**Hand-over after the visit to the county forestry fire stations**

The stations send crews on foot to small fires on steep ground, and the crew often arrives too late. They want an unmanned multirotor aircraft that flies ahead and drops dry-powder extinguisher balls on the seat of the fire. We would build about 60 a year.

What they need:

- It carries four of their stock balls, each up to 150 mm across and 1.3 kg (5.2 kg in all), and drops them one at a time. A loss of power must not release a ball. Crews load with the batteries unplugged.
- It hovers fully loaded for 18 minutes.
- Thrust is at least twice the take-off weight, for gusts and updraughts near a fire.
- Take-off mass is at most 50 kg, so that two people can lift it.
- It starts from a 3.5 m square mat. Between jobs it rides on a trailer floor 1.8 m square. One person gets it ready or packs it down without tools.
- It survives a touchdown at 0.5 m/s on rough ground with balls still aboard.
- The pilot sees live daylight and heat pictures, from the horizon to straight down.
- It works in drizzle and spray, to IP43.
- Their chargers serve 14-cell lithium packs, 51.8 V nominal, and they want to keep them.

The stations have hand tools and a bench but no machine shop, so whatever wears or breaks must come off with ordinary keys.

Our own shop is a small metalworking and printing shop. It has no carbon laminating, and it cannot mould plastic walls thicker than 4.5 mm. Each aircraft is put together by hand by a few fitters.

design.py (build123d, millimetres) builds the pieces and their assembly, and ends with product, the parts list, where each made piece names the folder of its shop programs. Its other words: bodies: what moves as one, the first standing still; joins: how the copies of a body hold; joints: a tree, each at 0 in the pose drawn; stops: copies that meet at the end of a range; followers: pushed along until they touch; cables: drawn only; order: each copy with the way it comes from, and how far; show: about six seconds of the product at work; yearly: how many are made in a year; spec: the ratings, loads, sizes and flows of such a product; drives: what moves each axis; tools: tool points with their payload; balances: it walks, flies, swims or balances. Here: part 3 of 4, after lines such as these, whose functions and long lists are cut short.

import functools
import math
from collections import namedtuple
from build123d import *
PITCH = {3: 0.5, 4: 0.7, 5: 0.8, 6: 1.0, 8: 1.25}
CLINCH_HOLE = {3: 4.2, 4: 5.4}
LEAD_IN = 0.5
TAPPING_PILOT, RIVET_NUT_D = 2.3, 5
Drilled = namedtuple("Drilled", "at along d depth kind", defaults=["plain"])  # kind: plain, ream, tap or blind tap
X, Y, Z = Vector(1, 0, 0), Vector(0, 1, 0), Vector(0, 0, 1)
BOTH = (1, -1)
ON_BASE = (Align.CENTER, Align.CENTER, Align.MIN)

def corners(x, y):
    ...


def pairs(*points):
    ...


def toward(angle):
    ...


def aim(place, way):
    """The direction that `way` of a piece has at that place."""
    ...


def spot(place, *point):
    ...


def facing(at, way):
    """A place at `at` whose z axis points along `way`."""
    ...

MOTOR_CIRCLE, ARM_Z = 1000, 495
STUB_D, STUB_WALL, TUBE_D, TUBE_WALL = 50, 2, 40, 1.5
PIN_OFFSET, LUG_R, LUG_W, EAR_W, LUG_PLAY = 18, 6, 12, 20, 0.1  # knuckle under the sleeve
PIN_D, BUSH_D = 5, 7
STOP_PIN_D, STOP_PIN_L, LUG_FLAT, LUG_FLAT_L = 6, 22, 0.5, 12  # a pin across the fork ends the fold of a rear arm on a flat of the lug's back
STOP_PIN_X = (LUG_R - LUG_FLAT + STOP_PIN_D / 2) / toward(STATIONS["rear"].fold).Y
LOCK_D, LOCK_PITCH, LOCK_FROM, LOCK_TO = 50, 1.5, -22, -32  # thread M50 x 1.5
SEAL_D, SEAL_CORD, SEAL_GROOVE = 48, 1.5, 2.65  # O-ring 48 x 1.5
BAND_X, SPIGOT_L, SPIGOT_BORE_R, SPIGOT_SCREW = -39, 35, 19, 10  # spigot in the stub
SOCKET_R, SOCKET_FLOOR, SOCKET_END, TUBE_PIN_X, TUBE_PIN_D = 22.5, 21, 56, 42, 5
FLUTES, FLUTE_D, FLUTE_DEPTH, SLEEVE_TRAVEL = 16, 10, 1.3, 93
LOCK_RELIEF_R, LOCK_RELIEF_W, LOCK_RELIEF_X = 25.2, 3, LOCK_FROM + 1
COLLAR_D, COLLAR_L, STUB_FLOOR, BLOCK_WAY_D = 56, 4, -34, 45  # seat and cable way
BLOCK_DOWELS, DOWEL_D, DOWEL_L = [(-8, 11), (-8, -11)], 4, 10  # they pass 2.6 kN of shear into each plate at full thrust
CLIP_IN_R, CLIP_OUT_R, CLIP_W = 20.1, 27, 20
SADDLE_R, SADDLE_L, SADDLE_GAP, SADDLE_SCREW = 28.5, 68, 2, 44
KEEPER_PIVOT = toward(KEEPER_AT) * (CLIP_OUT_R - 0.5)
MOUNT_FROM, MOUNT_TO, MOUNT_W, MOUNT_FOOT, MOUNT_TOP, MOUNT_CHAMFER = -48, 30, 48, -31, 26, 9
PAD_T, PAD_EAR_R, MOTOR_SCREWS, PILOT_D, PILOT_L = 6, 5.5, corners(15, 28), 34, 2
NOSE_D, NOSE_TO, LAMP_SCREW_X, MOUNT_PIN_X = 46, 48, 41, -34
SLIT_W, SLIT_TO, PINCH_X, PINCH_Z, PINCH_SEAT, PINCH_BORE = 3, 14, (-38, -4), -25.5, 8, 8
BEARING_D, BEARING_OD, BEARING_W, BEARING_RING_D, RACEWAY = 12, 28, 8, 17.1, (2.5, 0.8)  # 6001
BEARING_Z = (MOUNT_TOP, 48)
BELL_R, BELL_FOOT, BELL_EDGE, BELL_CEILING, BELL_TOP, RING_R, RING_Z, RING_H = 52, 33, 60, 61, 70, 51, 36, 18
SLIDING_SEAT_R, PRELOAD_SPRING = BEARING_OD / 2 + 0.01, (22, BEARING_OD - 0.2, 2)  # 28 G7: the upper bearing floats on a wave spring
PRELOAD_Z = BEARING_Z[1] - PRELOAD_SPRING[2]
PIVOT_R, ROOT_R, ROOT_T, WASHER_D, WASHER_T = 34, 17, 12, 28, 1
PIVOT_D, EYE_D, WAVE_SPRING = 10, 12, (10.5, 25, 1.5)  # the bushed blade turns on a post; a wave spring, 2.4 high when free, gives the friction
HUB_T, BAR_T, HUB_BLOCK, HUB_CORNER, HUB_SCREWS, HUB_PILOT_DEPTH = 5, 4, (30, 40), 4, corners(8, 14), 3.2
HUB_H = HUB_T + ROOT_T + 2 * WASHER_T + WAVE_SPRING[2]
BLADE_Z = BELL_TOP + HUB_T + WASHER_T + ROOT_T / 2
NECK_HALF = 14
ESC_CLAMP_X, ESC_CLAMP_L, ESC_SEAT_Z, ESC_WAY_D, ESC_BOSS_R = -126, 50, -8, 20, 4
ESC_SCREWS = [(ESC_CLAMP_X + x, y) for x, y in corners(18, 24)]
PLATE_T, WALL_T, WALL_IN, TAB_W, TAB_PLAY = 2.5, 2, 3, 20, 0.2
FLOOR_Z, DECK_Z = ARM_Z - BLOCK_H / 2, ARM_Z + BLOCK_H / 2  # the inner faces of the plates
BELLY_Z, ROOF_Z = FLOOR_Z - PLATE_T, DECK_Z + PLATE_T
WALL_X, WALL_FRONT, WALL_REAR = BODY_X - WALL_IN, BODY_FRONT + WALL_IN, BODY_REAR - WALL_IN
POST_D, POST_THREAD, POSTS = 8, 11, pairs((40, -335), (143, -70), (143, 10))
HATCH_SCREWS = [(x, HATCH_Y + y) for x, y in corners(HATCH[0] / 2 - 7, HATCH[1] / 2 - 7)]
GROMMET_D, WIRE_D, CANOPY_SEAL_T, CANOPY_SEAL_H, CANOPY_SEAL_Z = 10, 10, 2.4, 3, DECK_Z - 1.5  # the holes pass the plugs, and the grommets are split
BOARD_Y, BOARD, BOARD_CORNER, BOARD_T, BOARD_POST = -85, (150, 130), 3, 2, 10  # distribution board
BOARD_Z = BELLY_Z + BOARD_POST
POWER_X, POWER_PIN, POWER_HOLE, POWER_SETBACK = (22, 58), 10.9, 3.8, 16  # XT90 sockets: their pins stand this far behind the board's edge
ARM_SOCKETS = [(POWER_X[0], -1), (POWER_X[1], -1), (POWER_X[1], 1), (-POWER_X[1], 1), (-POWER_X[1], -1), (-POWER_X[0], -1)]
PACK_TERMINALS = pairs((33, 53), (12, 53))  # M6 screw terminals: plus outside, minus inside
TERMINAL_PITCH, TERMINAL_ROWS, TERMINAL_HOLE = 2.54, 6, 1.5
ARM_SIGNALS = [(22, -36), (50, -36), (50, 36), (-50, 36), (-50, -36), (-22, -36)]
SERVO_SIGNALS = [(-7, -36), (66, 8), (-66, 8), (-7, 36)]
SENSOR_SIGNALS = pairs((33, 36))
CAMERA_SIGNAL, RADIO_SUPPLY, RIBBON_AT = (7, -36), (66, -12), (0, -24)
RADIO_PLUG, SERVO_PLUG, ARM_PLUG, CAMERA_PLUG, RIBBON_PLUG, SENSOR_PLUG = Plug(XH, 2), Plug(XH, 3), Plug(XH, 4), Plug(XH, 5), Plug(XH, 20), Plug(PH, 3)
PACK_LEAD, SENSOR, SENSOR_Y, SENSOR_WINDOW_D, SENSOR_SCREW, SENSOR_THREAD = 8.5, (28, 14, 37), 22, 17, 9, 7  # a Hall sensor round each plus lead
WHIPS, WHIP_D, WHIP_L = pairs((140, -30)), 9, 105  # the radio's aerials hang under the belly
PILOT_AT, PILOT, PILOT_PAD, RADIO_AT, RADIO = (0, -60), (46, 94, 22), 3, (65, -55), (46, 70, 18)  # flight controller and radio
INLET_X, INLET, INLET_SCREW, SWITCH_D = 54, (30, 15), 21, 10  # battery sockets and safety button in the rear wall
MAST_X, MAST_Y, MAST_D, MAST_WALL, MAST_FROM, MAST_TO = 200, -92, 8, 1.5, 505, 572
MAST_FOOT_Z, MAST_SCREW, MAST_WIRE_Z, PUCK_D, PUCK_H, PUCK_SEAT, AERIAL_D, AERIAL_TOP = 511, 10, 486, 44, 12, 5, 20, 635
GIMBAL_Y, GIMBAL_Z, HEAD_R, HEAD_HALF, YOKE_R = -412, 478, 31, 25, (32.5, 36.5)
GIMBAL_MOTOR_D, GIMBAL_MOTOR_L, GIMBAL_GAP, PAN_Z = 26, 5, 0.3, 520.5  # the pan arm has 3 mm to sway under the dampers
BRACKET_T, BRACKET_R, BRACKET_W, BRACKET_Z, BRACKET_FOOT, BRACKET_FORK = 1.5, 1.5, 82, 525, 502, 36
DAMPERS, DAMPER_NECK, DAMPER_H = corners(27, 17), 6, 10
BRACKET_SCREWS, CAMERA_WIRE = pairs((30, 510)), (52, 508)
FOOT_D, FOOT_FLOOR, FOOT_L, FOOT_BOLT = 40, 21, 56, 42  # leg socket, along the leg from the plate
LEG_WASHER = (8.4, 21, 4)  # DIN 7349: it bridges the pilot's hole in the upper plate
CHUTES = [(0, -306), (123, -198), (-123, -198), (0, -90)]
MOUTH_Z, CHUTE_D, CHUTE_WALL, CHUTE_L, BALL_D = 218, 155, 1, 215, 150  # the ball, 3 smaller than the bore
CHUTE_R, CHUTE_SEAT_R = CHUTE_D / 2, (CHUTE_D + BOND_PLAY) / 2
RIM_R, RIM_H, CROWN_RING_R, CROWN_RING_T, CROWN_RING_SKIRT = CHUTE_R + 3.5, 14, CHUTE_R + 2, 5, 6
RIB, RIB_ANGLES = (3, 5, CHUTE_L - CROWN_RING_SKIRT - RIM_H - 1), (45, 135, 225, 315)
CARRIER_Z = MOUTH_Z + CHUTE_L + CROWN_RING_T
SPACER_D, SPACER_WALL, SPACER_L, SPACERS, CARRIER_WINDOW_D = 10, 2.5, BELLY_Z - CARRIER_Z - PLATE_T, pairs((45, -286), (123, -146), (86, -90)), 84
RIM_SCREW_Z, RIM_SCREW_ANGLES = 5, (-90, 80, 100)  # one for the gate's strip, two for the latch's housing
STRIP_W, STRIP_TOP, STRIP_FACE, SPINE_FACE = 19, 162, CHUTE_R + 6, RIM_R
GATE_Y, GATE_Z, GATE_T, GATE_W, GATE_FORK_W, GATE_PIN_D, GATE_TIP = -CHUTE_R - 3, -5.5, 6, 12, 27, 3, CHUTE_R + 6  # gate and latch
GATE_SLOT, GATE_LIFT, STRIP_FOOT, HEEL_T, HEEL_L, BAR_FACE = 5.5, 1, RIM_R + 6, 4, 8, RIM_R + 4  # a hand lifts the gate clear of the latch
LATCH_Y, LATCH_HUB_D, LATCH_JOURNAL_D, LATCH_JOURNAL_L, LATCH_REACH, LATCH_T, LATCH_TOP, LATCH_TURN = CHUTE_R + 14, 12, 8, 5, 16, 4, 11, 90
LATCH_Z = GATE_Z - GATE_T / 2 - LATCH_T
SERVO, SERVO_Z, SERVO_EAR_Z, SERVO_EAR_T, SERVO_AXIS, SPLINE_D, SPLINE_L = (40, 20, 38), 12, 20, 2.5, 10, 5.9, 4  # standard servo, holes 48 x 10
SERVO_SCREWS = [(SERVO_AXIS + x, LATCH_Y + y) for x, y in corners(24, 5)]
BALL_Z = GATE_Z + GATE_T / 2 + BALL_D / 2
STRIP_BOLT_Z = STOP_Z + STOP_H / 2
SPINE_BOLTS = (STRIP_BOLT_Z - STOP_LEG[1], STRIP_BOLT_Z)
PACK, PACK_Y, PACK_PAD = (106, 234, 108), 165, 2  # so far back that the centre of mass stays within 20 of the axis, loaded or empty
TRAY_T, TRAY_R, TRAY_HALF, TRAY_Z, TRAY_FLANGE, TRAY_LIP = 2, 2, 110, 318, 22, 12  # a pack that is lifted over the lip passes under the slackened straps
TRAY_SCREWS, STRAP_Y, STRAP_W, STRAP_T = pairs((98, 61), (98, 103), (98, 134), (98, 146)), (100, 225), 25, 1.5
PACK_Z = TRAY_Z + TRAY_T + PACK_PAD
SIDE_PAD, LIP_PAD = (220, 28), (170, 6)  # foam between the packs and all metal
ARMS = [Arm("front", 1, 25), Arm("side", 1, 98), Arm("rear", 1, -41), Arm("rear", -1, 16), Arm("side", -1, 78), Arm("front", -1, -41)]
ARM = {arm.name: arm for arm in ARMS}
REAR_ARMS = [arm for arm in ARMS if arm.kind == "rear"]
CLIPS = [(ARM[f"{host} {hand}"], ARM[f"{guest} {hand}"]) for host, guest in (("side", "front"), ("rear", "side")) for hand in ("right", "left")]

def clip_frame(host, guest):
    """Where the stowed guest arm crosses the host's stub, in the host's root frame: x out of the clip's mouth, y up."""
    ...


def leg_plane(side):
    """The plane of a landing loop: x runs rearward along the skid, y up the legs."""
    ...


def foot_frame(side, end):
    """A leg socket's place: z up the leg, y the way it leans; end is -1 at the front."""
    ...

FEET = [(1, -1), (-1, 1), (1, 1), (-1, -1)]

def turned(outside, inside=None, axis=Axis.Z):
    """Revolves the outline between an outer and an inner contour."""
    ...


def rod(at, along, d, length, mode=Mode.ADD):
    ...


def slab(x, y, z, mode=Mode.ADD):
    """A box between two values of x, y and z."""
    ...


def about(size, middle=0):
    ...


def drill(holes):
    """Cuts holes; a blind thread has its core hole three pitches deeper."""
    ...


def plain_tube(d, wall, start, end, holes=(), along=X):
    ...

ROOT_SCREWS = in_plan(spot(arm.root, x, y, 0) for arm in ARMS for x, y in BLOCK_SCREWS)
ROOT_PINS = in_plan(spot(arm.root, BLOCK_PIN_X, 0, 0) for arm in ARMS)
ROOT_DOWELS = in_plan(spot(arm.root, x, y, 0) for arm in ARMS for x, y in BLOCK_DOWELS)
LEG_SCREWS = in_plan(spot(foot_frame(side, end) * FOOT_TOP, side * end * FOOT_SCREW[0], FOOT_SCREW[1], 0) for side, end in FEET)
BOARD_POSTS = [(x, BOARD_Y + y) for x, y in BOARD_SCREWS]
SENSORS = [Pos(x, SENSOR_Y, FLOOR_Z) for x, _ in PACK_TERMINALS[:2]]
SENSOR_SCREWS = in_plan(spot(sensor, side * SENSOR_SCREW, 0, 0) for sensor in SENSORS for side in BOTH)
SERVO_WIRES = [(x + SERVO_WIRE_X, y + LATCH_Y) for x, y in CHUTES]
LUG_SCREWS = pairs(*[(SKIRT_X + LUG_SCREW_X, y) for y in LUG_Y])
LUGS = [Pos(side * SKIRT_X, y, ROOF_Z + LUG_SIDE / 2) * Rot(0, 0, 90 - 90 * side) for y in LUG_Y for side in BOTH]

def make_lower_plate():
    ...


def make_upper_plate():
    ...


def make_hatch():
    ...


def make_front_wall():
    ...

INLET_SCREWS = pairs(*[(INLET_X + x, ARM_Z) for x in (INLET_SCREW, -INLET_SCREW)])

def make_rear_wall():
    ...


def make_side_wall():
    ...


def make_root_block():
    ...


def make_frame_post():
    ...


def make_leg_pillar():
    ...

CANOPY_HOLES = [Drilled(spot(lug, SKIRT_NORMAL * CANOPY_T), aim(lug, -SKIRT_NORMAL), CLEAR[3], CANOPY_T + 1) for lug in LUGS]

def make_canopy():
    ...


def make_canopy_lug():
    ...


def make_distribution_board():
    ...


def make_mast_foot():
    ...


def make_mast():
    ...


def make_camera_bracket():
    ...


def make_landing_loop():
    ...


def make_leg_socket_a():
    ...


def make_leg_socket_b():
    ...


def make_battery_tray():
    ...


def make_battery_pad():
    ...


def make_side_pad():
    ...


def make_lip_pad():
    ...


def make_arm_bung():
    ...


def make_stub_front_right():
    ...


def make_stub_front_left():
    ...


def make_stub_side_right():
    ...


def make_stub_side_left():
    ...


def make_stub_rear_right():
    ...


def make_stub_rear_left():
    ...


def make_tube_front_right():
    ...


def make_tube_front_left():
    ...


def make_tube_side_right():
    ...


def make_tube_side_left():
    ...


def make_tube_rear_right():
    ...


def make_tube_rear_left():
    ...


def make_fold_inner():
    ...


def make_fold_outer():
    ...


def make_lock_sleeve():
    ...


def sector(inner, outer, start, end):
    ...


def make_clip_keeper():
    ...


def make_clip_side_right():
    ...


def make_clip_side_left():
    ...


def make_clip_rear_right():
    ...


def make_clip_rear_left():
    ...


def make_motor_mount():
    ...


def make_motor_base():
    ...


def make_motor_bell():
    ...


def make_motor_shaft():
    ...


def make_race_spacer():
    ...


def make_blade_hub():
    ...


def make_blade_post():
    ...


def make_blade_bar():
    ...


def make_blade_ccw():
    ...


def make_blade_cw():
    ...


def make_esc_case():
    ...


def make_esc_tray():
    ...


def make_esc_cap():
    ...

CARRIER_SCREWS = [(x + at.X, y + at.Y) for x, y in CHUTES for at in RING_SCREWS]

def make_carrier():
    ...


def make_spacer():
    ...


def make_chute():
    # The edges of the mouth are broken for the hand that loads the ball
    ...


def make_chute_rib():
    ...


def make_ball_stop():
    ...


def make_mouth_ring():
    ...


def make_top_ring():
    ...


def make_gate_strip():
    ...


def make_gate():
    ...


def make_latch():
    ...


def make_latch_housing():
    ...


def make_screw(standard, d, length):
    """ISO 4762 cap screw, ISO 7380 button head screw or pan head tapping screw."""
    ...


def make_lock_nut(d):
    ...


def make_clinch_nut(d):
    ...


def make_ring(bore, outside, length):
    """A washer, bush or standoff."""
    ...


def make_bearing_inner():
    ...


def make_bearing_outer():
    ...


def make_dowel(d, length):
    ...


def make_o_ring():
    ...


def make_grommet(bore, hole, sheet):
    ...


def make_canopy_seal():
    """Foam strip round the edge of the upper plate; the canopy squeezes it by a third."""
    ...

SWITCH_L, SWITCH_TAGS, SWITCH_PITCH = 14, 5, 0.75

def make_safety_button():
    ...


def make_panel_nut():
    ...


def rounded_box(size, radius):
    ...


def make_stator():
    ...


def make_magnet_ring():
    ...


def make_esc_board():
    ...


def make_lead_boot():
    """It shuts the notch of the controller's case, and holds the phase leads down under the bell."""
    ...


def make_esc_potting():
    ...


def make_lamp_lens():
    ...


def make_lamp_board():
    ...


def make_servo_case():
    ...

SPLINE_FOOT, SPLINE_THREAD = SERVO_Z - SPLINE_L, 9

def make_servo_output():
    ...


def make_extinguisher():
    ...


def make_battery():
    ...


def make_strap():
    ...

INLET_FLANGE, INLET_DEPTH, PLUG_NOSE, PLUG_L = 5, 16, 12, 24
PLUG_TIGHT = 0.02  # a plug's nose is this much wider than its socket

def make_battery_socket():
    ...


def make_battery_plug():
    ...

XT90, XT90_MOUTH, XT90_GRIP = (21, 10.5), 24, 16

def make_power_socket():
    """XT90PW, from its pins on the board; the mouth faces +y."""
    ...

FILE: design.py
def make_power_plug():
    with BuildPart() as plug:
        slab(about(XT90[0]), (XT90_MOUTH, XT90_MOUTH + XT90_GRIP), (0, XT90[1]))
        slab(about(XT90[0] - 2 + PLUG_TIGHT), (XT90_MOUTH - PLUG_NOSE, XT90_MOUTH), (1, XT90[1] - 1))
    return plug.part


TERMINAL_SIDE, TERMINAL_FOOT, TERMINAL_H, EYE_W, EYE_T, EYE_BARREL, WAVE_T = 16, 0.5, 8.5, 13, 2, (11, 26, 9), 0.5
PACK_LEAD_Z = BOARD_Z + BOARD_T + TERMINAL_H + EYE_BARREL[2] / 2


def make_pack_terminal():
    with BuildPart() as terminal:
        slab(about(TERMINAL_SIDE), about(TERMINAL_SIDE), (TERMINAL_FOOT, TERMINAL_H))
        with Locations(Z * -BOARD_T), GridLocations(TERMINAL_PITCH, TERMINAL_PITCH, TERMINAL_ROWS, TERMINAL_ROWS):
            Box(1, 1, BOARD_T + TERMINAL_FOOT, align=ON_BASE)
        with Locations(*corners(2 * TERMINAL_PITCH, 2 * TERMINAL_PITCH)):
            Box(1, 1, TERMINAL_FOOT, align=ON_BASE)
        drill([Drilled(Z * TERMINAL_H, -Z, 6, TERMINAL_H - 1)])
    return terminal.part


def make_cable_eye():
    start, end, d = EYE_BARREL
    with BuildPart() as eye:
        with BuildSketch():
            Circle(EYE_W / 2)
            Rectangle(d, start + 3, align=(Align.CENTER, Align.MIN))
            Circle(3.2, mode=Mode.SUBTRACT)
        extrude(amount=EYE_T)
        rod((0, start, d / 2 + 0.3), Y, d + 0.4, end - start)
    return eye.part


def make_current_sensor():
    with BuildPart() as sensor:
        Box(*SENSOR, align=ON_BASE)
        fillet(sensor.edges().filter_by(Axis.Y).group_by(Axis.Z)[-1], 8)
        drill([Drilled((0, -SENSOR[1] / 2, PACK_LEAD_Z - FLOOR_Z), Y, SENSOR_WINDOW_D, SENSOR[1]), *[Drilled(X * side * SENSOR_SCREW, Z, 3, SENSOR_THREAD) for side in BOTH]])
    return sensor.part


def make_signal_plug(series, ways):
    """JST header with its plug in it."""
    with BuildPart() as plug:
        slab(about((ways + 1) * series.pitch), about(series.depth), (0, series.header))
        slab(about(ways * series.pitch + 1), about(4), (series.header, series.height))
    return plug.part


def make_flight_controller():
    with BuildPart() as controller:
        add(rounded_box(PILOT, 4))
        with Locations(Z * PILOT[2]):  # the damped sensor cube
            add(rounded_box((38, 38, 14), 4))
    return controller.part


def make_radio():
    with BuildPart() as radio:
        add(rounded_box(RADIO, 3))
        with Locations(Z * RADIO[2]):
            with GridLocations(6, 0, 7, 1):
                Box(2, RADIO[1] - 12, 3, align=ON_BASE)
    return radio.part


def make_link_aerial():
    with BuildPart() as whip:
        turned([(WHIP_D / 2 - 2, -WHIP_L), (WHIP_D / 2 - 1, 2 - WHIP_L), (WHIP_D / 2, -24), (7, -20), (7, 0), (SWITCH_D / 2, 0), (SWITCH_D / 2, SWITCH_L)])
    return whip.part


AERIAL_STUD = 5


def make_gnss_receiver():
    with BuildPart() as puck:
        turned([(7, -PUCK_SEAT), (PUCK_D / 2 - 2, -2), (PUCK_D / 2, 0), (PUCK_D / 2, PUCK_H - PUCK_SEAT - 2), (PUCK_D / 2 - 4, PUCK_H - PUCK_SEAT)])
        drill([Drilled((0, 0, 0), -Z, MAST_D + 0.1, PUCK_SEAT), Drilled(Z * (PUCK_H - PUCK_SEAT), -Z, 6, AERIAL_STUD + 1)])
    return puck.part


AERIAL_FOOT = MAST_TO + PUCK_H - PUCK_SEAT


def make_aerial():
    with BuildPart() as aerial:
        Cylinder(AERIAL_D / 2, AERIAL_TOP - AERIAL_FOOT, align=ON_BASE)
        fillet(aerial.edges().group_by(Axis.Z)[-1], 3)
        rod((0, 0, 0), -Z, 6, AERIAL_STUD)
    return aerial.part


# The gimbal camera: from the middle of its head.
GIMBAL_DECK = BRACKET_Z + BRACKET_T + DAMPER_H - GIMBAL_Z
PAN_FOOT, GIMBAL_STACK, GIMBAL_ARM_T = PAN_Z - GIMBAL_Z, 2 * GIMBAL_MOTOR_L + GIMBAL_GAP, 4.5
SNOUT_Y, SNOUT_Z, LENS_X = -34, -7, 11  # the daylight and heat cameras look the same way, side by side
GIMBAL_MOTORS = [facing(Z * PAN_FOOT, Z), facing(Y * YOKE_R[1], Y), facing(X * (HEAD_HALF - GIMBAL_MOTOR_L), X)]  # pan, roll, tilt


def make_gimbal_rotor():
    with BuildPart() as rotor:
        turned([(GIMBAL_MOTOR_D / 2, 0), (GIMBAL_MOTOR_D / 2, GIMBAL_MOTOR_L), (2.5, GIMBAL_MOTOR_L), (2.5, GIMBAL_STACK - 1)])
    return rotor.part


def make_gimbal_stator():
    return plain_tube(GIMBAL_MOTOR_D, GIMBAL_MOTOR_D / 2 - 2.52, GIMBAL_MOTOR_L + GIMBAL_GAP, GIMBAL_STACK, along=Z)


def make_gimbal_base():
    with BuildPart() as base:
        with Locations(Z * GIMBAL_DECK):
            add(rounded_box((2 * DAMPERS[0][0] + 12, 2 * DAMPERS[0][1] + 12, 3), 6))
        rod(Z * GIMBAL_DECK, -Z, GIMBAL_MOTOR_D + 4, GIMBAL_DECK - PAN_FOOT - GIMBAL_STACK)
    return base.part


def make_gimbal_cover():
    with BuildPart() as cover:
        with Locations(Z * (GIMBAL_DECK + 3)):
            add(rounded_box((46, 42, 10), 9))
        fillet(cover.edges().group_by(Axis.Z)[-1], 3)
    return cover.part


def make_damper():
    waist, bead = DAMPER_NECK / 2, DAMPER_NECK / 2 + 1
    with BuildPart() as damper:
        turned([(waist, -BRACKET_T - 1.2), (bead, -BRACKET_T), (waist, -BRACKET_T), (waist, 0), (bead, 0), (5.5, 3), (5.5, DAMPER_H - 3), (bead, DAMPER_H)])
    return damper.part


def make_pan_arm():
    back = YOKE_R[1] + GIMBAL_STACK
    with BuildPart() as arm:
        slab(about(GIMBAL_MOTOR_D), (0, back + GIMBAL_ARM_T), (PAN_FOOT - GIMBAL_ARM_T, PAN_FOOT))
        slab(about(GIMBAL_MOTOR_D), (back, back + GIMBAL_ARM_T), (0, PAN_FOOT))
        fillet(arm.edges().filter_by(Axis.X).group_by(Axis.Y)[-1].sort_by(Axis.Z)[-1], 8)
        rod(Z * PAN_FOOT, -Z, GIMBAL_MOTOR_D, GIMBAL_ARM_T)
        rod(Y * back, Y, GIMBAL_MOTOR_D, GIMBAL_ARM_T)
    return arm.part


def make_roll_yoke():
    cheek = HEAD_HALF + GIMBAL_GAP
    with BuildPart() as yoke:
        Sphere(YOKE_R[1], rotation=(0, 90, 0))
        slab(about(2 * cheek), about(100), about(100), Mode.SUBTRACT)
        extrude(sector(YOKE_R[0], YOKE_R[1] - 0.5, 35, 145), 9, both=True)
        rod(Y * YOKE_R[0], Y, GIMBAL_MOTOR_D, YOKE_R[1] - YOKE_R[0])
        rod(X * cheek, X, GIMBAL_MOTOR_D + 0.2, GIMBAL_MOTOR_L, Mode.SUBTRACT)
        rod(X * -cheek, X, 5, 5)
    return yoke.part


def make_camera_head():
    with BuildPart() as head:
        Sphere(HEAD_R, rotation=(0, 90, 0))
        slab(about(2 * HEAD_HALF), about(100), about(100), Mode.INTERSECT)
        for y, z, height in ((-6, -2, 46), (SNOUT_Y, SNOUT_Z, 34)):
            with BuildSketch(Plane.XZ.offset(-y)):
                with Locations((0, z)):
                    RectangleRounded(2 * HEAD_HALF - 1, height, 11)
        loft()
        drill([Drilled(X * HEAD_HALF, -X, GIMBAL_MOTOR_D + 0.2, GIMBAL_MOTOR_L), Drilled(X * -HEAD_HALF, X, 5.1, 6)])
    return head.part


def lens_window(x):
    with BuildPart() as window:
        with BuildSketch(Plane.XZ.offset(-SNOUT_Y)):
            with Locations((x, SNOUT_Z)):
                RectangleRounded(21, 29, 9)
        extrude(amount=1)
        rod((x, SNOUT_Y, SNOUT_Z), -Y, 16, 1.6)
    return window.part


def make_camera_window():
    return lens_window(-LENS_X)


def make_thermal_window():
    return lens_window(LENS_X)


# ================================================================ places
def copies(piece, places):
    return [place * piece for place in places]


def each(frames, *places):
    return [frame * place for frame in frames for place in places]


def at_height(points, z, way=Z):
    return [facing((x, y, z), way) for x, y in points]


def both_sides(x, radius):
    return [facing((x, side * radius, 0), Y * side) for side in BOTH]

def outward(side):
    return leg_plane(side).z_dir * side


def leg_bolts(way):
    """The cross bolts' heads (1) or nuts (-1) on the leg sockets."""
    return [facing(spot(foot_frame(side, end), 0, 0, -FOOT_BOLT) + outward(side) * (way * FOOT_D / 2), outward(side) * way) for side, end in FEET]


HOME, CAMERA, ON_BOARD = Location(), Pos(0, GIMBAL_Y, GIMBAL_Z), Pos(0, BOARD_Y, BOARD_Z + BOARD_T)
ROOTS, FOLDS, PODS, ROTORS = ([getattr(arm, frame) for arm in ARMS] for frame in ("root", "fold", "pod", "rotor"))
BLADES = [place for arm in ARMS for place in arm.blades]
BEARINGS = each(PODS, *[Pos(0, 0, z) for z in BEARING_Z])
KEEPERS = [host.root * clip_frame(host, guest) for host, guest in CLIPS]
LEG_SOCKETS = [foot_frame(side, end) for side, end in FEET]
MOUTHS = [Pos(x, y, MOUTH_Z) for x, y in CHUTES]
LATCHES = each(MOUTHS, Pos(0, LATCH_Y, 0))
MASTS = pairs((MAST_X, MAST_Y))
MAST_FEET = [Pos(side * WALL_X, MAST_Y, MAST_FOOT_Z) * Rot(0, 0, 90 - 90 * side) for side in BOTH]
INLETS = [Pos(side * INLET_X, WALL_REAR, ARM_Z) * Rot(-90, 0, 0) for side in BOTH]
POWER_SOCKETS = [ON_BOARD * Pos(x, edge * (BOARD[1] / 2 - POWER_SETBACK), 0) * Rot(0, 0, 90 - 90 * edge) for x, edge in ARM_SOCKETS]
TERMINALS = [ON_BOARD * Pos(x, y, 0) for x, y in PACK_TERMINALS]
SADDLES = [host.root * Pos(host.stub - SADDLE_SCREW, 0, 0) for host, _ in CLIPS]
SIGNAL_PLUGS, SERVO_PLUGS, SENSOR_PLUGS = ([ON_BOARD * Pos(x, y, 0) for x, y in places] for places in (ARM_SIGNALS, SERVO_SIGNALS, SENSOR_SIGNALS))
BAR_TOP, PILOT_Z = BELL_TOP + HUB_H + BAR_T, ROOF_Z + WALL_T + PILOT_PAD
WALL_WIRES = [*[facing((side * WALL_X, MAST_Y, MAST_WIRE_Z), X * -side) for side in BOTH], *[facing((x, WALL_FRONT, z), Y) for x, z in pairs(CAMERA_WIRE)]]
SIDE_PADS = [Plane((side * (TRAY_HALF - TRAY_T), PACK_Y, PACK_Z + 2 + SIDE_PAD[1] / 2), x_dir=Y, z_dir=X * -side).location for side in BOTH]
LIP_PADS = [Plane((0, PACK_Y + side * (PACK[1] / 2 + PACK_PAD), PACK_Z + 1 + LIP_PAD[1] / 2), x_dir=X, z_dir=Y * -side).location for side in BOTH]
RETAINER_T, TUBE_PIN_L, RIVET_NUT_L, EYE_BUSH_L = 1.2, 44, 8, ROOT_T - 0.5

if __name__ == "__main__":
    assembly = Compound(children=[
        Pos(0, 0, BELLY_Z) * make_lower_plate(),  # Lower plate-1
        Pos(0, 0, DECK_Z) * make_upper_plate(),  # Upper plate-1
        Pos(0, 0, ROOF_Z) * make_hatch(),  # Hatch-1
        Pos(0, WALL_FRONT + WALL_T, 0) * Rot(90, 0, 0) * make_front_wall(),  # Front wall-1
        Pos(0, WALL_REAR, 0) * Rot(90, 0, 0) * make_rear_wall(),  # Rear wall-1
        *copies(make_side_wall(), [Plane.YZ.offset(x).location for x in (WALL_X - WALL_T, -WALL_X)]),  # Side wall
        *copies(make_root_block(), ROOTS),  # Root block
        *copies(make_dowel(DOWEL_D, DOWEL_L), at_height(ROOT_DOWELS, BELLY_Z) + at_height(ROOT_DOWELS, ROOF_Z, -Z)),  # Root dowel
        *copies(make_frame_post(), at_height(POSTS, FLOOR_Z)),  # Frame post
        *copies(make_screw("ISO7380", 4, 10), at_height(ROOT_SCREWS + POSTS, BELLY_Z, -Z)),  # Lower screw
        *copies(make_screw("ISO7380", 4, 10), at_height(ROOT_SCREWS + POSTS, ROOF_Z)),  # Upper screw
        *copies(make_screw("ISO7380", 4, 20), at_height(ROOT_PINS, BELLY_Z, -Z) + at_height(ROOT_PINS, ROOF_Z)),  # Stub screw
        Pos(0, 0, CANOPY_SEAL_Z) * make_canopy_seal(),  # Canopy seal-1
        HOME * make_canopy(),  # Canopy-1
        *copies(make_canopy_lug(), LUGS),  # Canopy lug
        *copies(make_screw("ISO7380", 3, 8), at_height(LUG_SCREWS, DECK_Z, -Z)),  # Lug screw
        *copies(make_screw("ISO7380", 3, 8), [facing(hole.at, -hole.along) for hole in CANOPY_HOLES]),  # Canopy screw
        *copies(make_clinch_nut(3), at_height(HATCH_SCREWS, DECK_Z, -Z)),  # Hatch nut
        *copies(make_screw("ISO7380", 3, 6), at_height(HATCH_SCREWS, ROOF_Z + WALL_T)),  # Hatch screw
        *copies(make_grommet(3, WIRE_D, WALL_T), WALL_WIRES),  # Wall grommet
        *copies(make_grommet(5, GROMMET_D, PLATE_T), at_height(SERVO_WIRES, BELLY_Z) + at_height(SERVO_WIRES[:1], CARRIER_Z)),  # Grommet
        *copies(make_ring(3, CLINCH_HOLE[3], BOARD_POST), at_height(BOARD_POSTS, BELLY_Z)),  # Board post
        Pos(0, BOARD_Y, BOARD_Z) * make_distribution_board(),  # Distribution board-1
        *copies(make_screw("ISO7380", 3, 8), at_height(BOARD_POSTS, BOARD_Z + BOARD_T)),  # Board screw
        *copies(make_power_socket(), POWER_SOCKETS),  # Power socket
        *copies(make_power_plug(), POWER_SOCKETS),  # Power plug
        *copies(make_pack_terminal(), TERMINALS),  # Pack terminal
        *copies(make_cable_eye(), each(TERMINALS, Pos(0, 0, TERMINAL_H))),  # Cable eye
        *copies(make_ring(6.4, 12, WAVE_T), each(TERMINALS, Pos(0, 0, TERMINAL_H + EYE_T))),  # Eye washer
        *copies(make_screw("ISO7380", 6, 8), each(TERMINALS, Pos(0, 0, TERMINAL_H + EYE_T + WAVE_T))),  # Eye screw
        *copies(make_current_sensor(), SENSORS),  # Current sensor
        *copies(make_screw("ISO7380", 3, 8), at_height(SENSOR_SCREWS, BELLY_Z, -Z)),  # Sensor screw
        *copies(make_signal_plug(*ARM_PLUG), SIGNAL_PLUGS),  # Signal plug
        *copies(make_signal_plug(*SERVO_PLUG), SERVO_PLUGS),  # Servo plug
        *copies(make_signal_plug(*SENSOR_PLUG), SENSOR_PLUGS),  # Sensor plug
        ON_BOARD * Pos(CAMERA_SIGNAL) * make_signal_plug(*CAMERA_PLUG),  # Camera plug-1
        ON_BOARD * Pos(RADIO_SUPPLY) * make_signal_plug(*RADIO_PLUG),  # Radio plug-1
        ON_BOARD * Pos(RIBBON_AT) * make_signal_plug(*RIBBON_PLUG),  # Harness plug-1
        *copies(rounded_box((*PILOT[:2], PILOT_PAD), 4), at_height([PILOT_AT], ROOF_Z + WALL_T)),  # Controller pad
        *copies(make_flight_controller(), at_height([PILOT_AT], PILOT_Z)),  # Flight controller
        *copies(make_radio(), at_height([RADIO_AT], ROOF_Z + WALL_T)),  # Radio
        *copies(make_link_aerial(), at_height(WHIPS, BELLY_Z)),  # Link aerial
        *copies(make_panel_nut(), at_height(WHIPS, FLOOR_Z)),  # Aerial nut
        *copies(make_battery_socket(), INLETS),  # Battery socket
        *copies(make_screw("ISO7380", 3, 6), [facing((x, WALL_REAR - WALL_T, z), -Y) for x, z in INLET_SCREWS]),  # Socket screw
        *copies(make_battery_plug(), each(INLETS, Pos(0, 0, INLET_FLANGE))),  # Battery plug
        Pos(0, WALL_REAR, ARM_Z) * Rot(-90, 0, 0) * make_safety_button(),  # Safety button-1
        facing((0, WALL_REAR - WALL_T, ARM_Z), -Y) * make_panel_nut(),  # Button nut-1
        *copies(make_mast_foot(), MAST_FEET),  # Mast foot
        *copies(make_screw("TAPPING", 2.9, 9.5), each(MAST_FEET, *[facing((-WALL_T, side * MAST_SCREW, 0), -X) for side in BOTH])),  # Foot screw
        *copies(make_mast(), at_height(MASTS, MAST_FROM)),  # Mast
        *copies(make_gnss_receiver(), at_height(MASTS, MAST_TO)),  # GNSS receiver
        *copies(make_aerial(), at_height(MASTS[:1], AERIAL_FOOT)),  # Aerial
        HOME * make_camera_bracket(),  # Camera bracket-1
        *copies(make_screw("ISO7380", 3, 8), [facing((x, WALL_FRONT - BRACKET_T, z), -Y) for x, z in BRACKET_SCREWS]),  # Bracket screw
        *copies(make_lock_nut(3), [facing((x, WALL_FRONT + WALL_T, z), Y) for x, z in BRACKET_SCREWS]),  # Bracket nut
        *copies(make_damper(), at_height([(x, GIMBAL_Y + y) for x, y in DAMPERS], BRACKET_Z + BRACKET_T)),  # Damper
        CAMERA * make_gimbal_base(),  # Gimbal base-1
        CAMERA * make_gimbal_cover(),  # Gimbal cover-1
        *copies(make_gimbal_stator(), each([CAMERA], *GIMBAL_MOTORS)),  # Gimbal stator
        *copies(make_gimbal_rotor(), each([CAMERA], *GIMBAL_MOTORS)),  # Gimbal rotor
        CAMERA * make_pan_arm(),  # Pan arm-1
        CAMERA * make_roll_yoke(),  # Roll yoke-1
        CAMERA * make_camera_head(),  # Camera head-1
        CAMERA * make_camera_window(),  # Camera window-1
        CAMERA * make_thermal_window(),  # Thermal window-1
        *copies(make_landing_loop(), [leg_plane(side).location for side in BOTH]),  # Landing loop
        *copies(make_leg_socket_a(), LEG_SOCKETS[:2]),  # Leg socket A
        *copies(make_leg_socket_b(), LEG_SOCKETS[2:]),  # Leg socket B
        *copies(make_leg_pillar(), at_height(LEG_SCREWS, FLOOR_Z)),  # Leg pillar
        *copies(make_ring(*LEG_WASHER), at_height(LEG_SCREWS, ROOF_Z)),  # Leg washer
        *copies(make_screw("ISO4762", 8, 100), at_height(LEG_SCREWS, ROOF_Z + LEG_WASHER[2])),  # Leg screw
        *copies(make_screw("ISO4762", 4, 50), leg_bolts(1)),  # Leg bolt
        *copies(make_lock_nut(4), leg_bolts(-1)),  # Leg nut
        HOME * make_battery_tray(),  # Battery tray-1
        *copies(make_clinch_nut(4), at_height(TRAY_SCREWS, BELLY_Z - TRAY_T, -Z)),  # Tray nut
        *copies(make_screw("ISO7380", 4, 8), at_height(TRAY_SCREWS, FLOOR_Z)),  # Tray screw
        Pos(0, PACK_Y, TRAY_Z + TRAY_T) * make_battery_pad(),  # Battery pad-1
        *copies(make_side_pad(), SIDE_PADS),  # Side pad
        *copies(make_lip_pad(), LIP_PADS),  # Lip pad
        *copies(make_battery(), at_height(pairs((PACK[0] / 2, PACK_Y)), PACK_Z)),  # Battery
        *copies(make_strap(), [Pos(0, y, 0) for y in STRAP_Y]),  # Strap
        ARM["front right"].root * make_stub_front_right(),  # Stub front right-1
        ARM["front left"].root * make_stub_front_left(),  # Stub front left-1
        ARM["side right"].root * make_stub_side_right(),  # Stub side right-1
        ARM["side left"].root * make_stub_side_left(),  # Stub side left-1
        ARM["rear right"].root * make_stub_rear_right(),  # Stub rear right-1
        ARM["rear left"].root * make_stub_rear_left(),  # Stub rear left-1
        ARM["front right"].pod * make_tube_front_right(),  # Tube front right-1
        ARM["front left"].pod * make_tube_front_left(),  # Tube front left-1
        ARM["side right"].pod * make_tube_side_right(),  # Tube side right-1
        ARM["side left"].pod * make_tube_side_left(),  # Tube side left-1
        ARM["rear right"].pod * make_tube_rear_right(),  # Tube rear right-1
        ARM["rear left"].pod * make_tube_rear_left(),  # Tube rear left-1
        *copies(make_arm_bung(), [Plane(spot(arm.root, STUB_FLOOR, 0, 0), x_dir=aim(arm.fold, Y), z_dir=aim(arm.root, X)).location for arm in ARMS]),  # Arm bung
        *copies(make_fold_inner(), FOLDS),  # Fold inner
        *copies(make_fold_outer(), FOLDS),  # Fold outer
        *copies(make_lock_sleeve(), FOLDS),  # Lock sleeve
        *copies(make_ring(PIN_D + 0.04, BUSH_D + 0.04, LUG_W), each(FOLDS, Pos(0, PIN_OFFSET, -LUG_W / 2))),  # Fold bush
        *copies(make_dowel(PIN_D, EAR_W), each(FOLDS, Pos(0, PIN_OFFSET, -EAR_W / 2))),  # Fold pin
        *copies(make_dowel(STOP_PIN_D, STOP_PIN_L), each([arm.fold for arm in REAR_ARMS], Pos(STOP_PIN_X, PIN_OFFSET, -STOP_PIN_L / 2))),  # Stop pin
        *copies(make_dowel(TUBE_PIN_D, TUBE_PIN_L), each(FOLDS, Pos(TUBE_PIN_X, 0, -TUBE_PIN_L / 2))),  # Tube pin
        *copies(make_o_ring(), each(FOLDS, facing(X * (LOCK_TO - SEAL_GROOVE / 2), X))),  # Fold seal
        *copies(make_screw("ISO7380", 4, 6), each(FOLDS, *both_sides(BAND_X - SPIGOT_SCREW, STUB_D / 2))),  # Spigot screw
        ARM["side right"].root * make_clip_side_right(),  # Clip side right-1
        ARM["side left"].root * make_clip_side_left(),  # Clip side left-1
        ARM["rear right"].root * make_clip_rear_right(),  # Clip rear right-1
        ARM["rear left"].root * make_clip_rear_left(),  # Clip rear left-1
        *copies(make_ring(3, RIVET_NUT_D, RIVET_NUT_L), each(SADDLES, *both_sides(0, STUB_D / 2 - 0.15 - RIVET_NUT_L))),  # Clip nut
        *copies(make_screw("ISO7380", 3, 10), each(SADDLES, *both_sides(0, SADDLE_R))),  # Clip screw
        *copies(make_clip_keeper(), KEEPERS),  # Clip keeper
        *copies(make_screw("TAPPING", 2.9, 19), each(KEEPERS, Pos(KEEPER_PIVOT + Z * CLIP_W / 2))),  # Keeper screw
        *copies(make_motor_mount(), PODS),  # Motor mount
        *copies(make_screw("ISO4762", 4, 22), each(PODS, *[facing((x, PINCH_SEAT, PINCH_Z), Y) for x in PINCH_X])),  # Pinch screw
        *copies(make_screw("ISO7380", 4, 6), each(PODS, *both_sides(MOUNT_PIN_X, MOUNT_W / 2))),  # Mount screw
        *copies(make_lamp_lens(), PODS),  # Lamp lens
        *copies(make_lamp_board(), PODS),  # Lamp board
        *copies(make_screw("ISO7380", 3, 6), each(PODS, *both_sides(LAMP_SCREW_X, NOSE_D / 2))),  # Lamp screw
        *copies(make_motor_base(), PODS),  # Motor base
        *copies(make_screw("ISO4762", 4, 12), each(PODS, *at_height(MOTOR_SCREWS, MOUNT_TOP - PAD_T, -Z))),  # Motor screw
        *copies(make_stator(), PODS),  # Stator
        *copies(make_magnet_ring(), PODS),  # Magnet ring
        *copies(make_bearing_outer(), BEARINGS),  # Bearing outer
        *copies(make_bearing_inner(), BEARINGS),  # Bearing inner
        *copies(make_ring(*PRELOAD_SPRING), each(PODS, Pos(0, 0, PRELOAD_Z))),  # Bearing spring
        *copies(make_motor_bell(), ROTORS),  # Motor bell
        *copies(make_motor_shaft(), ROTORS),  # Motor shaft
        *copies(make_race_spacer(), each(ROTORS, Pos(0, 0, BEARING_Z[0] + BEARING_W))),  # Race spacer
        *copies(make_ring(5.3, 15, RETAINER_T), each(ROTORS, Pos(0, 0, MOUNT_TOP - RETAINER_T))),  # Shaft washer
        *copies(make_screw("ISO7380", 5, 10), each(ROTORS, facing(Z * (MOUNT_TOP - RETAINER_T), -Z))),  # Shaft screw
        *copies(make_blade_hub(), each(ROTORS, Pos(0, 0, BELL_TOP))),  # Blade hub
        *copies(make_blade_post(), each(BLADES, Pos(0, 0, BELL_TOP - BLADE_Z))),  # Blade post
        *copies(make_blade_bar(), each(ROTORS, Pos(0, 0, BELL_TOP + HUB_H))),  # Blade bar
        *copies(make_screw("ISO7380", 4, 30), each(ROTORS, *at_height(HUB_SCREWS, BAR_TOP))),  # Hub screw
        *copies(make_blade_ccw(), [place for arm in ARMS if arm.anticlockwise for place in arm.blades]),  # Blade CCW
        *copies(make_blade_cw(), [place for arm in ARMS if not arm.anticlockwise for place in arm.blades]),  # Blade CW
        *copies(make_ring(PIVOT_D, EYE_D, EYE_BUSH_L), each(BLADES, Pos(0, 0, -EYE_BUSH_L / 2))),  # Blade bush
        *copies(make_ring(PIVOT_D + 0.2, WASHER_D, WASHER_T), each(BLADES, Pos(0, 0, -ROOT_T / 2 - WASHER_T), Pos(0, 0, ROOT_T / 2))),  # Blade washer
        *copies(make_ring(*WAVE_SPRING), each(BLADES, Pos(0, 0, ROOT_T / 2 + WASHER_T))),  # Blade spring
        *copies(make_screw("ISO7380", 5, 8), each(BLADES, Pos(0, 0, BAR_TOP - BLADE_Z))),  # Blade bolt
        *copies(make_esc_case(), PODS),  # ESC case
        *copies(make_esc_board(), PODS),  # ESC board
        *copies(make_lead_boot(), PODS),  # Lead boot
        *copies(make_esc_potting(), PODS),  # ESC potting
        *copies(make_esc_tray(), PODS),  # ESC tray
        *copies(make_esc_cap(), PODS),  # ESC cap
        *copies(make_screw("ISO4762", 3, 40), each(PODS, *at_height(ESC_SCREWS, ESC_SEAT_Z, -Z))),  # ESC screw
        Pos(0, 0, CARRIER_Z) * make_carrier(),  # Carrier-1
        *copies(make_clinch_nut(4), at_height(SPACERS, CARRIER_Z, -Z)),  # Carrier nut
        *copies(make_spacer(), at_height(SPACERS, CARRIER_Z + PLATE_T)),  # Spacer
        *copies(make_screw("ISO4762", 4, 22), at_height(SPACERS, FLOOR_Z)),  # Spacer screw
        *copies(make_chute(), MOUTHS),  # Chute
        *copies(make_chute_rib(), each(MOUTHS, *[Rot(0, 0, angle) * Pos(CHUTE_R + RIB[0] / 2, 0, RIM_H + LEAD_IN) for angle in RIB_ANGLES])),  # Chute rib
        *copies(make_ball_stop(), MOUTHS),  # Ball stop
        *copies(make_mouth_ring(), MOUTHS),  # Mouth ring
        *copies(make_top_ring(), each(MOUTHS, Pos(0, 0, CHUTE_L))),  # Top ring
        *copies(make_screw("ISO7380", 4, 8), at_height(CARRIER_SCREWS, CARRIER_Z + PLATE_T)),  # Ring screw
        *copies(make_gate_strip(), MOUTHS),  # Gate strip
        *copies(make_screw("TAPPING", 2.9, 16), each(MOUTHS, facing((0, -STRIP_FACE, STRIP_BOLT_Z), -Y))),  # Strip bolt
        *copies(make_screw("ISO7380", 3, 10), each(MOUTHS, facing((0, -STRIP_FOOT, RIM_SCREW_Z), -Y))),  # Strip screw
        *copies(make_screw("ISO7380", 3, 8), each(MOUTHS, *[facing(toward(angle) * BAR_FACE + Z * RIM_SCREW_Z, toward(angle)) for angle in RIM_SCREW_ANGLES[1:]])),  # Housing screw
        *copies(make_latch_housing(), MOUTHS),  # Latch housing
        *copies(make_screw("TAPPING", 2.9, 13), each(MOUTHS, *[facing((0, SPINE_FACE, z), Y) for z in SPINE_BOLTS])),  # Housing bolt
        *copies(make_gate(), MOUTHS),  # Gate
        *copies(make_dowel(GATE_PIN_D, GATE_FORK_W - 1), each(MOUTHS, facing((0.5 - GATE_FORK_W / 2, GATE_Y, GATE_Z), X))),  # Gate pin
        *copies(make_latch(), LATCHES),  # Latch
        *copies(make_servo_case(), LATCHES),  # Servo case
        *copies(make_servo_output(), LATCHES),  # Servo output
        *copies(make_screw("TAPPING", 2.9, 9.5), each(MOUTHS, *at_height(SERVO_SCREWS, SERVO_EAR_Z + SERVO_EAR_T))),  # Servo screw
        *copies(make_screw("ISO7380", 3, 30), each(LATCHES, facing(Z * (LATCH_Z - LATCH_JOURNAL_L), -Z))),  # Latch screw
        *copies(make_extinguisher(), each(MOUTHS, Pos(0, 0, BALL_Z))),  # Extinguisher
    ])

# ================================================================ the product
ALLOY, STRONG, SHEET, LAMINATE = "aluminium 6061-T6", "aluminium 7075-T6", "aluminium 5052-H32", "phenolic laminate"
BLACK, GOLD, OLIVE, SILVER = "#141416 anodised aluminium", "#c9a25a anodised aluminium", "#77792f paint", "#d9dadc paint"
CARBON, NYLON_BLACK, BLADE_GREY = "#1f2123 anodised aluminium", "#161618 plastic", "#474c56 plastic"
MOTOR = "frameless outer-rotor brushless motor 9616, 100 rpm/V, 52 V 2000 W, 4500 W for 30 s"
GIMBAL = "gimbal camera 12 V 5 W, daylight and heat side by side, with three brushless motors, encoders and dampers"
PROPELLER_BLADE = "36 inch folding propeller blades of either hand, solid carbon-filled nylon with a bronze bush, in balanced pairs"
LAMP = "LED navigation lamp 12 V 3 W"
RELEASE_SERVO = "waterproof metal-gear servo 5 V, 2 N m, 25-tooth spline"


def thread(d, start, end, male=False, pitch=None):
    return {"male": male, "d": d, "pitch": pitch or PITCH[d], "from": list(start), "to": list(end)}


def made(name, material, finish, threads=None):
    return {name: {"folder": name.lower().replace(" ", "_"), "material": material, "finish": finish, **({"threads": threads} if threads else {})}}


def unit(name, finish, grams, material=None, threads=None):
    return {"bought": name, "finish": finish, "grams": grams, **({"material": material} if material else {}), **({"threads": threads} if threads else {})}


LOCK_MALE = [thread(LOCK_D, X * LOCK_FROM, X * LOCK_TO, True, LOCK_PITCH)]
LOCK_FEMALE = [thread(LOCK_D, X * LOCK_TO, X * LOCK_RELIEF_X, False, LOCK_PITCH)]
# Screws in metal threads are set with thread locker, the shaft screws with a strong one; it is not listed as a join
pieces = {
    **made("Lower plate", STRONG, BLACK),
    **made("Upper plate", STRONG, BLACK),
    **made("Hatch", LAMINATE, NYLON_BLACK),
    **made("Front wall", LAMINATE, NYLON_BLACK),
    **made("Rear wall", LAMINATE, NYLON_BLACK),
    **made("Side wall", LAMINATE, NYLON_BLACK),
    **made("Root block", ALLOY, GOLD),
    "Root dowel": {"bought": "ISO2338 4x10", "finish": "stainless steel"},
    **made("Frame post", ALLOY, "#b01c1c anodised aluminium"),
    "Lower screw": {"bought": "ISO7380 M4x10", "finish": "stainless steel"},
    "Upper screw": {"bought": "ISO7380 M4x10", "finish": "stainless steel"},
    "Stub screw": {"bought": "ISO7380 M4x20", "finish": "stainless steel"},
    "Canopy seal": unit("self-adhesive EPDM foam strip 2.4 x 3", "black foam", 3, "foam"),
    **made("Canopy", "ASA", "#f4561e plastic"),
    **made("Canopy lug", ALLOY, BLACK),
    "Lug screw": {"bought": "ISO7380 M3x8", "finish": "stainless steel"},
    "Canopy screw": {"bought": "ISO7380 M3x8", "finish": "stainless steel"},
    "Hatch nut": {"bought": "CLINCH M3"},
    "Hatch screw": {"bought": "ISO7380 M3x6", "finish": "stainless steel"},
    "Wall grommet": unit("split EPDM rubber grommet 3 x 10 x 2", "black rubber", 0.6, "rubber EPDM"),
    "Grommet": unit("split EPDM rubber grommet 5 x 10 x 2.5", "black rubber", 0.5, "rubber EPDM"),
    "Board post": {"bought": "STANDOFF M3x10"},
    **made("Distribution board", "FR4", "green"),
    "Board screw": {"bought": "ISO7380 M3x8", "finish": "stainless steel"},
    "Power socket": unit("XT90PW socket 45 A, 120 A for 10 s", "yellow plastic", 8, "PA6"),
    "Power plug": unit("XT90 plug 45 A, 120 A for 10 s", "yellow plastic", 8, "PA6"),
    "Pack terminal": unit("solder-in M6 screw terminal, 36 pins, 250 A, 400 A for 30 s", "tin", 17, "brass C360", [thread(6, Z * TERMINAL_H, Z * 1)]),
    "Cable eye": unit("crimped copper cable lug 16 mm2 for M6, with shrink sleeve", "tin", 8, "copper"),
    "Eye washer": {"bought": "DIN137 M6"},
    "Eye screw": {"bought": "ISO7380 M6x8", "finish": "stainless steel"},
    "Current sensor": unit("Hall current sensor 400 A, 5 V 0.1 W", "blue plastic", 25, "PBT-GF30",
                           [thread(3, X * side * SENSOR_SCREW, (side * SENSOR_SCREW, 0, SENSOR_THREAD)) for side in BOTH]),
    "Sensor screw": {"bought": "ISO7380 M3x8", "finish": "stainless steel"},
    "Signal plug": unit("JST XH 4-way header with plug, 3 A", "white plastic", 1.2, "PA6"),
    "Servo plug": unit("JST XH 3-way header with plug, 3 A", "white plastic", 1, "PA6"),
    "Sensor plug": unit("JST PH 3-way header with plug, 2 A", "white plastic", 0.5, "PA6"),
    "Camera plug": unit("JST XH 5-way header with plug, 3 A", "white plastic", 1.4, "PA6"),
    "Radio plug": unit("JST XH 2-way header with plug, 3 A", "white plastic", 0.8, "PA6"),
    "Harness plug": unit("JST XH 20-way header with plug, 3 A", "white plastic", 4, "PA6"),
    "Controller pad": unit("self-adhesive damping foam pad 46 x 94 x 3", "dark grey foam", 3, "foam"),
    "Flight controller": unit("flight controller 5 V 3 W with two supply inputs, triple IMU and barometer", "dark grey plastic", 80),
    "Radio": unit("radio control and video link air unit 12 V 6 W, with Ethernet input and two coax ports", BLACK, 75),
    "Link aerial": unit("2.4 GHz whip aerial, panel mount M10 x 0.75, with coax", NYLON_BLACK, 14, "PC", [thread(SWITCH_D, (0, 0, 0), Z * SWITCH_L, True, SWITCH_PITCH)]),
    "Aerial nut": {"bought": "ISO4035 M10x0.75"},
    "Battery socket": unit("QS8 anti-spark panel socket 110 A, 300 A for 30 s", NYLON_BLACK, 30, "PA6",
                           [thread(3, (side * INLET_SCREW, 0, 0), (side * INLET_SCREW, 0, INLET_FLANGE)) for side in BOTH]),
    "Socket screw": {"bought": "ISO7380 M3x6", "finish": "stainless steel"},
    "Battery plug": unit("QS8 anti-spark plug 110 A, 300 A for 30 s", NYLON_BLACK, 25, "PA6"),
    "Safety button": unit("waterproof push button M10 x 0.75, 1 A", "red plastic", 4, "brass C360",
                          [thread(SWITCH_D, (0, 0, 0), (0, 0, -SWITCH_L), True, SWITCH_PITCH)]),
    "Button nut": {"bought": "ISO4035 M10x0.75"},
    **made("Mast foot", "PA12", NYLON_BLACK),
    "Foot screw": {"bought": "TAPPING 2.9x9.5", "finish": "stainless steel"},
    **made("Mast", ALLOY, BLACK),
    "GNSS receiver": unit("GNSS receiver with compass 5 V 0.5 W", NYLON_BLACK, 25, "PC",
                          [thread(6, (0, 0, PUCK_H - PUCK_SEAT), (0, 0, PUCK_H - PUCK_SEAT - AERIAL_STUD - 1))]),
    "Aerial": unit("helical RTK aerial, screw-on", NYLON_BLACK, 16, "PC", [thread(6, (0, 0, 0), (0, 0, -AERIAL_STUD), male=True)]),
    **made("Camera bracket", SHEET, BLACK),
    "Bracket screw": {"bought": "ISO7380 M3x8", "finish": "blackened steel"},
    "Bracket nut": {"bought": "ISO10511 M3", "finish": "stainless steel"},
    "Damper": unit(GIMBAL, "grey rubber", 1, "silicone"),
    "Gimbal base": unit(GIMBAL, BLACK, 14),
    "Gimbal cover": unit(GIMBAL, SILVER, 14),
    "Gimbal stator": unit(GIMBAL, BLACK, 9),
    "Gimbal rotor": unit(GIMBAL, SILVER, 7),
    "Pan arm": unit(GIMBAL, SILVER, 12),
    "Roll yoke": unit(GIMBAL, SILVER, 18),
    "Camera head": unit(GIMBAL, SILVER, 55),

    "Camera window": unit(GIMBAL, NYLON_BLACK, 3, "glass"),
    "Thermal window": unit(GIMBAL, NYLON_BLACK, 1, "glass"),
    **made("Landing loop", ALLOY, BLACK),
    **made("Leg socket A", ALLOY, BLACK),
    **made("Leg socket B", ALLOY, BLACK),
    **made("Leg pillar", STRONG, BLACK),
    "Leg washer": unit("DIN 7349 M8 thick washer, 200 HV", "zinc steel", 9, "steel C45"),
    "Leg screw": {"bought": "ISO4762 M8x100", "finish": "blackened steel"},
    "Leg bolt": {"bought": "ISO4762 M4x50", "finish": "blackened steel"},
    "Leg nut": {"bought": "ISO10511 M4", "finish": "blackened steel"},
    **made("Battery tray", SHEET, BLACK),
    "Tray nut": {"bought": "CLINCH M4"},
    "Tray screw": {"bought": "ISO7380 M4x8", "finish": "stainless steel"},
    **made("Battery pad", "foam", "black foam"),
    **made("Side pad", "foam", "black foam"),
    **made("Lip pad", "foam", "black foam"),
    "Battery": unit("LiPo battery 14S 51.8 V 20 Ah 15C, shrink-wrapped between glass-fibre plates, with pull loop, 300 A fuse, protection board and thermistor", NYLON_BLACK, 5500),
    "Strap": unit("hook-and-loop webbing strap 25 mm", "black fabric", 25, "fabric"),
    **made("Stub front right", ALLOY, CARBON),
    **made("Stub front left", ALLOY, CARBON),
    **made("Stub side right", ALLOY, CARBON),
    **made("Stub side left", ALLOY, CARBON),
    **made("Stub rear right", ALLOY, CARBON),
    **made("Stub rear left", ALLOY, CARBON),
    **made("Tube front right", ALLOY, CARBON),
    **made("Tube front left", ALLOY, CARBON),
    **made("Tube side right", ALLOY, CARBON),
    **made("Tube side left", ALLOY, CARBON),
    **made("Tube rear right", ALLOY, CARBON),
    **made("Tube rear left", ALLOY, CARBON),
    **made("Arm bung", "rubber EPDM", "black rubber"),
    **made("Fold inner", STRONG, GOLD, LOCK_MALE),
    **made("Fold outer", STRONG, GOLD),
    **made("Lock sleeve", ALLOY, GOLD, LOCK_FEMALE),
    "Fold bush": unit("hardened and ground stainless steel bush 5 x 7 x 12, 56 HRC, greased", "stainless steel", 1.7, "stainless steel 420"),
    "Fold pin": unit("hardened dowel pin ISO 8734 5 x 20, type C1", "stainless steel", 3, "stainless steel 420"),
    "Stop pin": unit("hardened dowel pin ISO 8734 6 x 22, type C1", "stainless steel", 4.8, "stainless steel 420"),
    "Tube pin": {"bought": "ISO2338 5x44", "finish": "stainless steel"},
    "Fold seal": {"bought": "ORING 48x1.5"},
    "Spigot screw": {"bought": "ISO7380 M4x6", "finish": "blackened steel"},
    **made("Clip side right", "PA12", "#2e2a30 plastic"),
    **made("Clip side left", "PA12", "#2e2a30 plastic"),
    **made("Clip rear right", "PA12", "#2e2a30 plastic"),
    **made("Clip rear left", "PA12", "#2e2a30 plastic"),
    "Clip nut": unit("blind rivet nut M3, knurled, flush head", "zinc steel", 0.8, "cold-heading steel C10C", [thread(3, (0, 0, 0), Z * RIVET_NUT_L)]),
    "Clip screw": {"bought": "ISO7380 M3x10", "finish": "blackened steel"},
    **made("Clip keeper", "rubber EPDM", "black rubber"),
    "Keeper screw": {"bought": "TAPPING 2.9x19", "finish": "blackened steel"},
    **made("Motor mount", ALLOY, BLACK),
    "Pinch screw": {"bought": "ISO4762 M4x22", "finish": "blackened steel"},
    "Mount screw": {"bought": "ISO7380 M4x6", "finish": "blackened steel"},
    "Lamp lens": unit(LAMP, "clear", 18, "PC"),
    "Lamp board": unit(LAMP, "#f2ecc4 plastic", 6),
    "Lamp screw": {"bought": "ISO7380 M3x6", "finish": "stainless steel"},
    **made("Motor base", ALLOY, BLACK),
    "Motor screw": {"bought": "ISO4762 M4x12", "finish": "blackened steel"},
    "Stator": unit(MOTOR, "copper", 560),
    "Magnet ring": unit(MOTOR, "nickel steel", 95),
    "Bearing outer": {"bought": "BEARING 6001"},
    "Bearing inner": {"bought": "BEARING 6001"},
    "Bearing spring": unit("wave washer 22 x 28 x 0.4 for bearing preload, free height 3.2, 80 N at 2", "stainless steel", 0.7, "stainless spring steel 301"),
    **made("Motor bell", ALLOY, BLACK),
    **made("Motor shaft", "stainless steel 303", "stainless steel"),
    **made("Race spacer", ALLOY, "aluminium"),
    "Shaft washer": unit("DIN 9021 M5 wide washer", "stainless steel", 1.5, "stainless steel 304"),
    "Shaft screw": {"bought": "ISO7380 M5x10", "finish": "stainless steel"},
    **made("Blade hub", STRONG, BLACK),
    **made("Blade post", "stainless steel 420", "stainless steel"),
    **made("Blade bar", STRONG, BLACK),
    "Hub screw": {"bought": "ISO7380 M4x30", "finish": "blackened steel"},
    "Blade CCW": unit(PROPELLER_BLADE, BLADE_GREY, 124, "PA6-CF30"),
    "Blade CW": unit(PROPELLER_BLADE, BLADE_GREY, 124, "PA6-CF30"),
    "Blade bush": unit(PROPELLER_BLADE, "bronze", 3.5, "phosphor bronze"),
    "Blade washer": unit("acetal friction washer 10 x 28 x 1", NYLON_BLACK, 0.8, "acetal (POM)"),
    "Blade spring": unit("wave washer 10.5 x 25 x 0.5, single wave, free height 2.4, 80 N at 1.5", "stainless steel", 1.6, "stainless spring steel 301"),
    "Blade bolt": {"bought": "ISO7380 M5x8", "finish": "stainless steel"},
    **made("ESC case", ALLOY, BLACK),
    "ESC board": unit("FOC motor controller board 14S 60 A, 150 A for 30 s, with telemetry and 12 V lamp output", "green", 70),
    "Lead boot": unit("silicone cable grommet 18 x 6 x 20 for three 4 mm leads", "black rubber", 1.6, "silicone"),
    "ESC potting": unit("silicone potting resin", "dark grey rubber", 36, "silicone"),
    **made("ESC tray", "PA12", NYLON_BLACK),
    **made("ESC cap", "PA12", NYLON_BLACK),
    "ESC screw": {"bought": "ISO4762 M3x40", "finish": "stainless steel"},
    **made("Carrier", STRONG, BLACK),
    "Carrier nut": {"bought": "CLINCH M4"},
    **made("Spacer", ALLOY, BLACK),
    "Spacer screw": {"bought": "ISO4762 M4x22", "finish": "stainless steel"},
    **made("Chute", "aluminium 6063-T6", OLIVE),
    **made("Chute rib", "aluminium 6063-T6", OLIVE),
    **made("Ball stop", "PA12", NYLON_BLACK),
    **made("Mouth ring", ALLOY, OLIVE),
    **made("Top ring", ALLOY, OLIVE),
    "Ring screw": {"bought": "ISO7380 M4x8", "finish": "stainless steel"},
    **made("Gate strip", "PA12", NYLON_BLACK),
    "Strip bolt": {"bought": "TAPPING 2.9x16", "finish": "blackened steel"},
    "Strip screw": {"bought": "ISO7380 M3x10", "finish": "blackened steel"},
    "Housing screw": {"bought": "ISO7380 M3x8", "finish": "blackened steel"},
    **made("Latch housing", "PA12", NYLON_BLACK),
    "Housing bolt": {"bought": "TAPPING 2.9x13", "finish": "blackened steel"},
    **made("Gate", ALLOY, "aluminium"),
    "Gate pin": {"bought": "ISO2338 3x26", "finish": "stainless steel"},
    **made("Latch", ALLOY, BLACK),
    "Servo case": unit(RELEASE_SERVO, NYLON_BLACK, 58),
    "Servo output": unit(RELEASE_SERVO, "steel", 1.8, "stainless steel 304", [thread(3, (0, 0, SPLINE_FOOT), (0, 0, SPLINE_FOOT + SPLINE_THREAD))]),
    "Servo screw": {"bought": "TAPPING 2.9x9.5", "finish": "blackened steel"},
    "Latch screw": {"bought": "ISO7380 M3x30", "finish": "stainless steel"},
    "Extinguisher": unit("dry-powder fire extinguisher ball 150 mm", "red plastic", 1300, "PS"),
}

bodies, joins, joints, stops, followers, drives, cables = {"frame": ["Lower plate-1"]}, [], [], [], [], [], []


def nth(name, k, per=1):
    """The copies of a piece that belong to the k-th arm, clip or chute, which has `per` of them."""
    return [f"{name}-{k * per + n + 1}" for n in range(per)]


def one(name, k=0):
    return f"{name}-{k + 1}"


def every(name, count):
    return nth(name, 0, count)


def blades_of(k):
    name = "Blade CCW" if ARMS[k].anticlockwise else "Blade CW"
    return nth(name, sum(arm.anticlockwise == ARMS[k].anticlockwise for arm in ARMS[:k]), 2)


def join(how, *couples):
    joins.extend([first, second, how] for first, second in couples)


def hinge(name, on, moves, place, way, **more):
    joints.append({"name": name, "type": "hinge", "on": on, "moves": moves, "at": place.position, "axis": aim(place, way), **more})


def stop(joint, at, first, second):
    stops.append({"joint": joint, "at": at, "between": [first, second]})


# A blade folds until its neck meets a corner of the hub's block.
BLOCK_CORNER = Vector(PIVOT_R - HUB_BLOCK[0] / 2 + HUB_CORNER, HUB_BLOCK[1] / 2 - HUB_CORNER)
BLADE_FOLD = round(180 - math.degrees(math.asin((NECK_HALF + HUB_CORNER) / BLOCK_CORNER.length) + math.atan2(BLOCK_CORNER.Y, BLOCK_CORNER.X)))
UNSCREWED = SLEEVE_TRAVEL / LOCK_PITCH * 360
PARKED = {"front": 10, "side": 0, "rear": 140}  # the blades lie this far off the tube while an arm folds; the rear arms are folded last
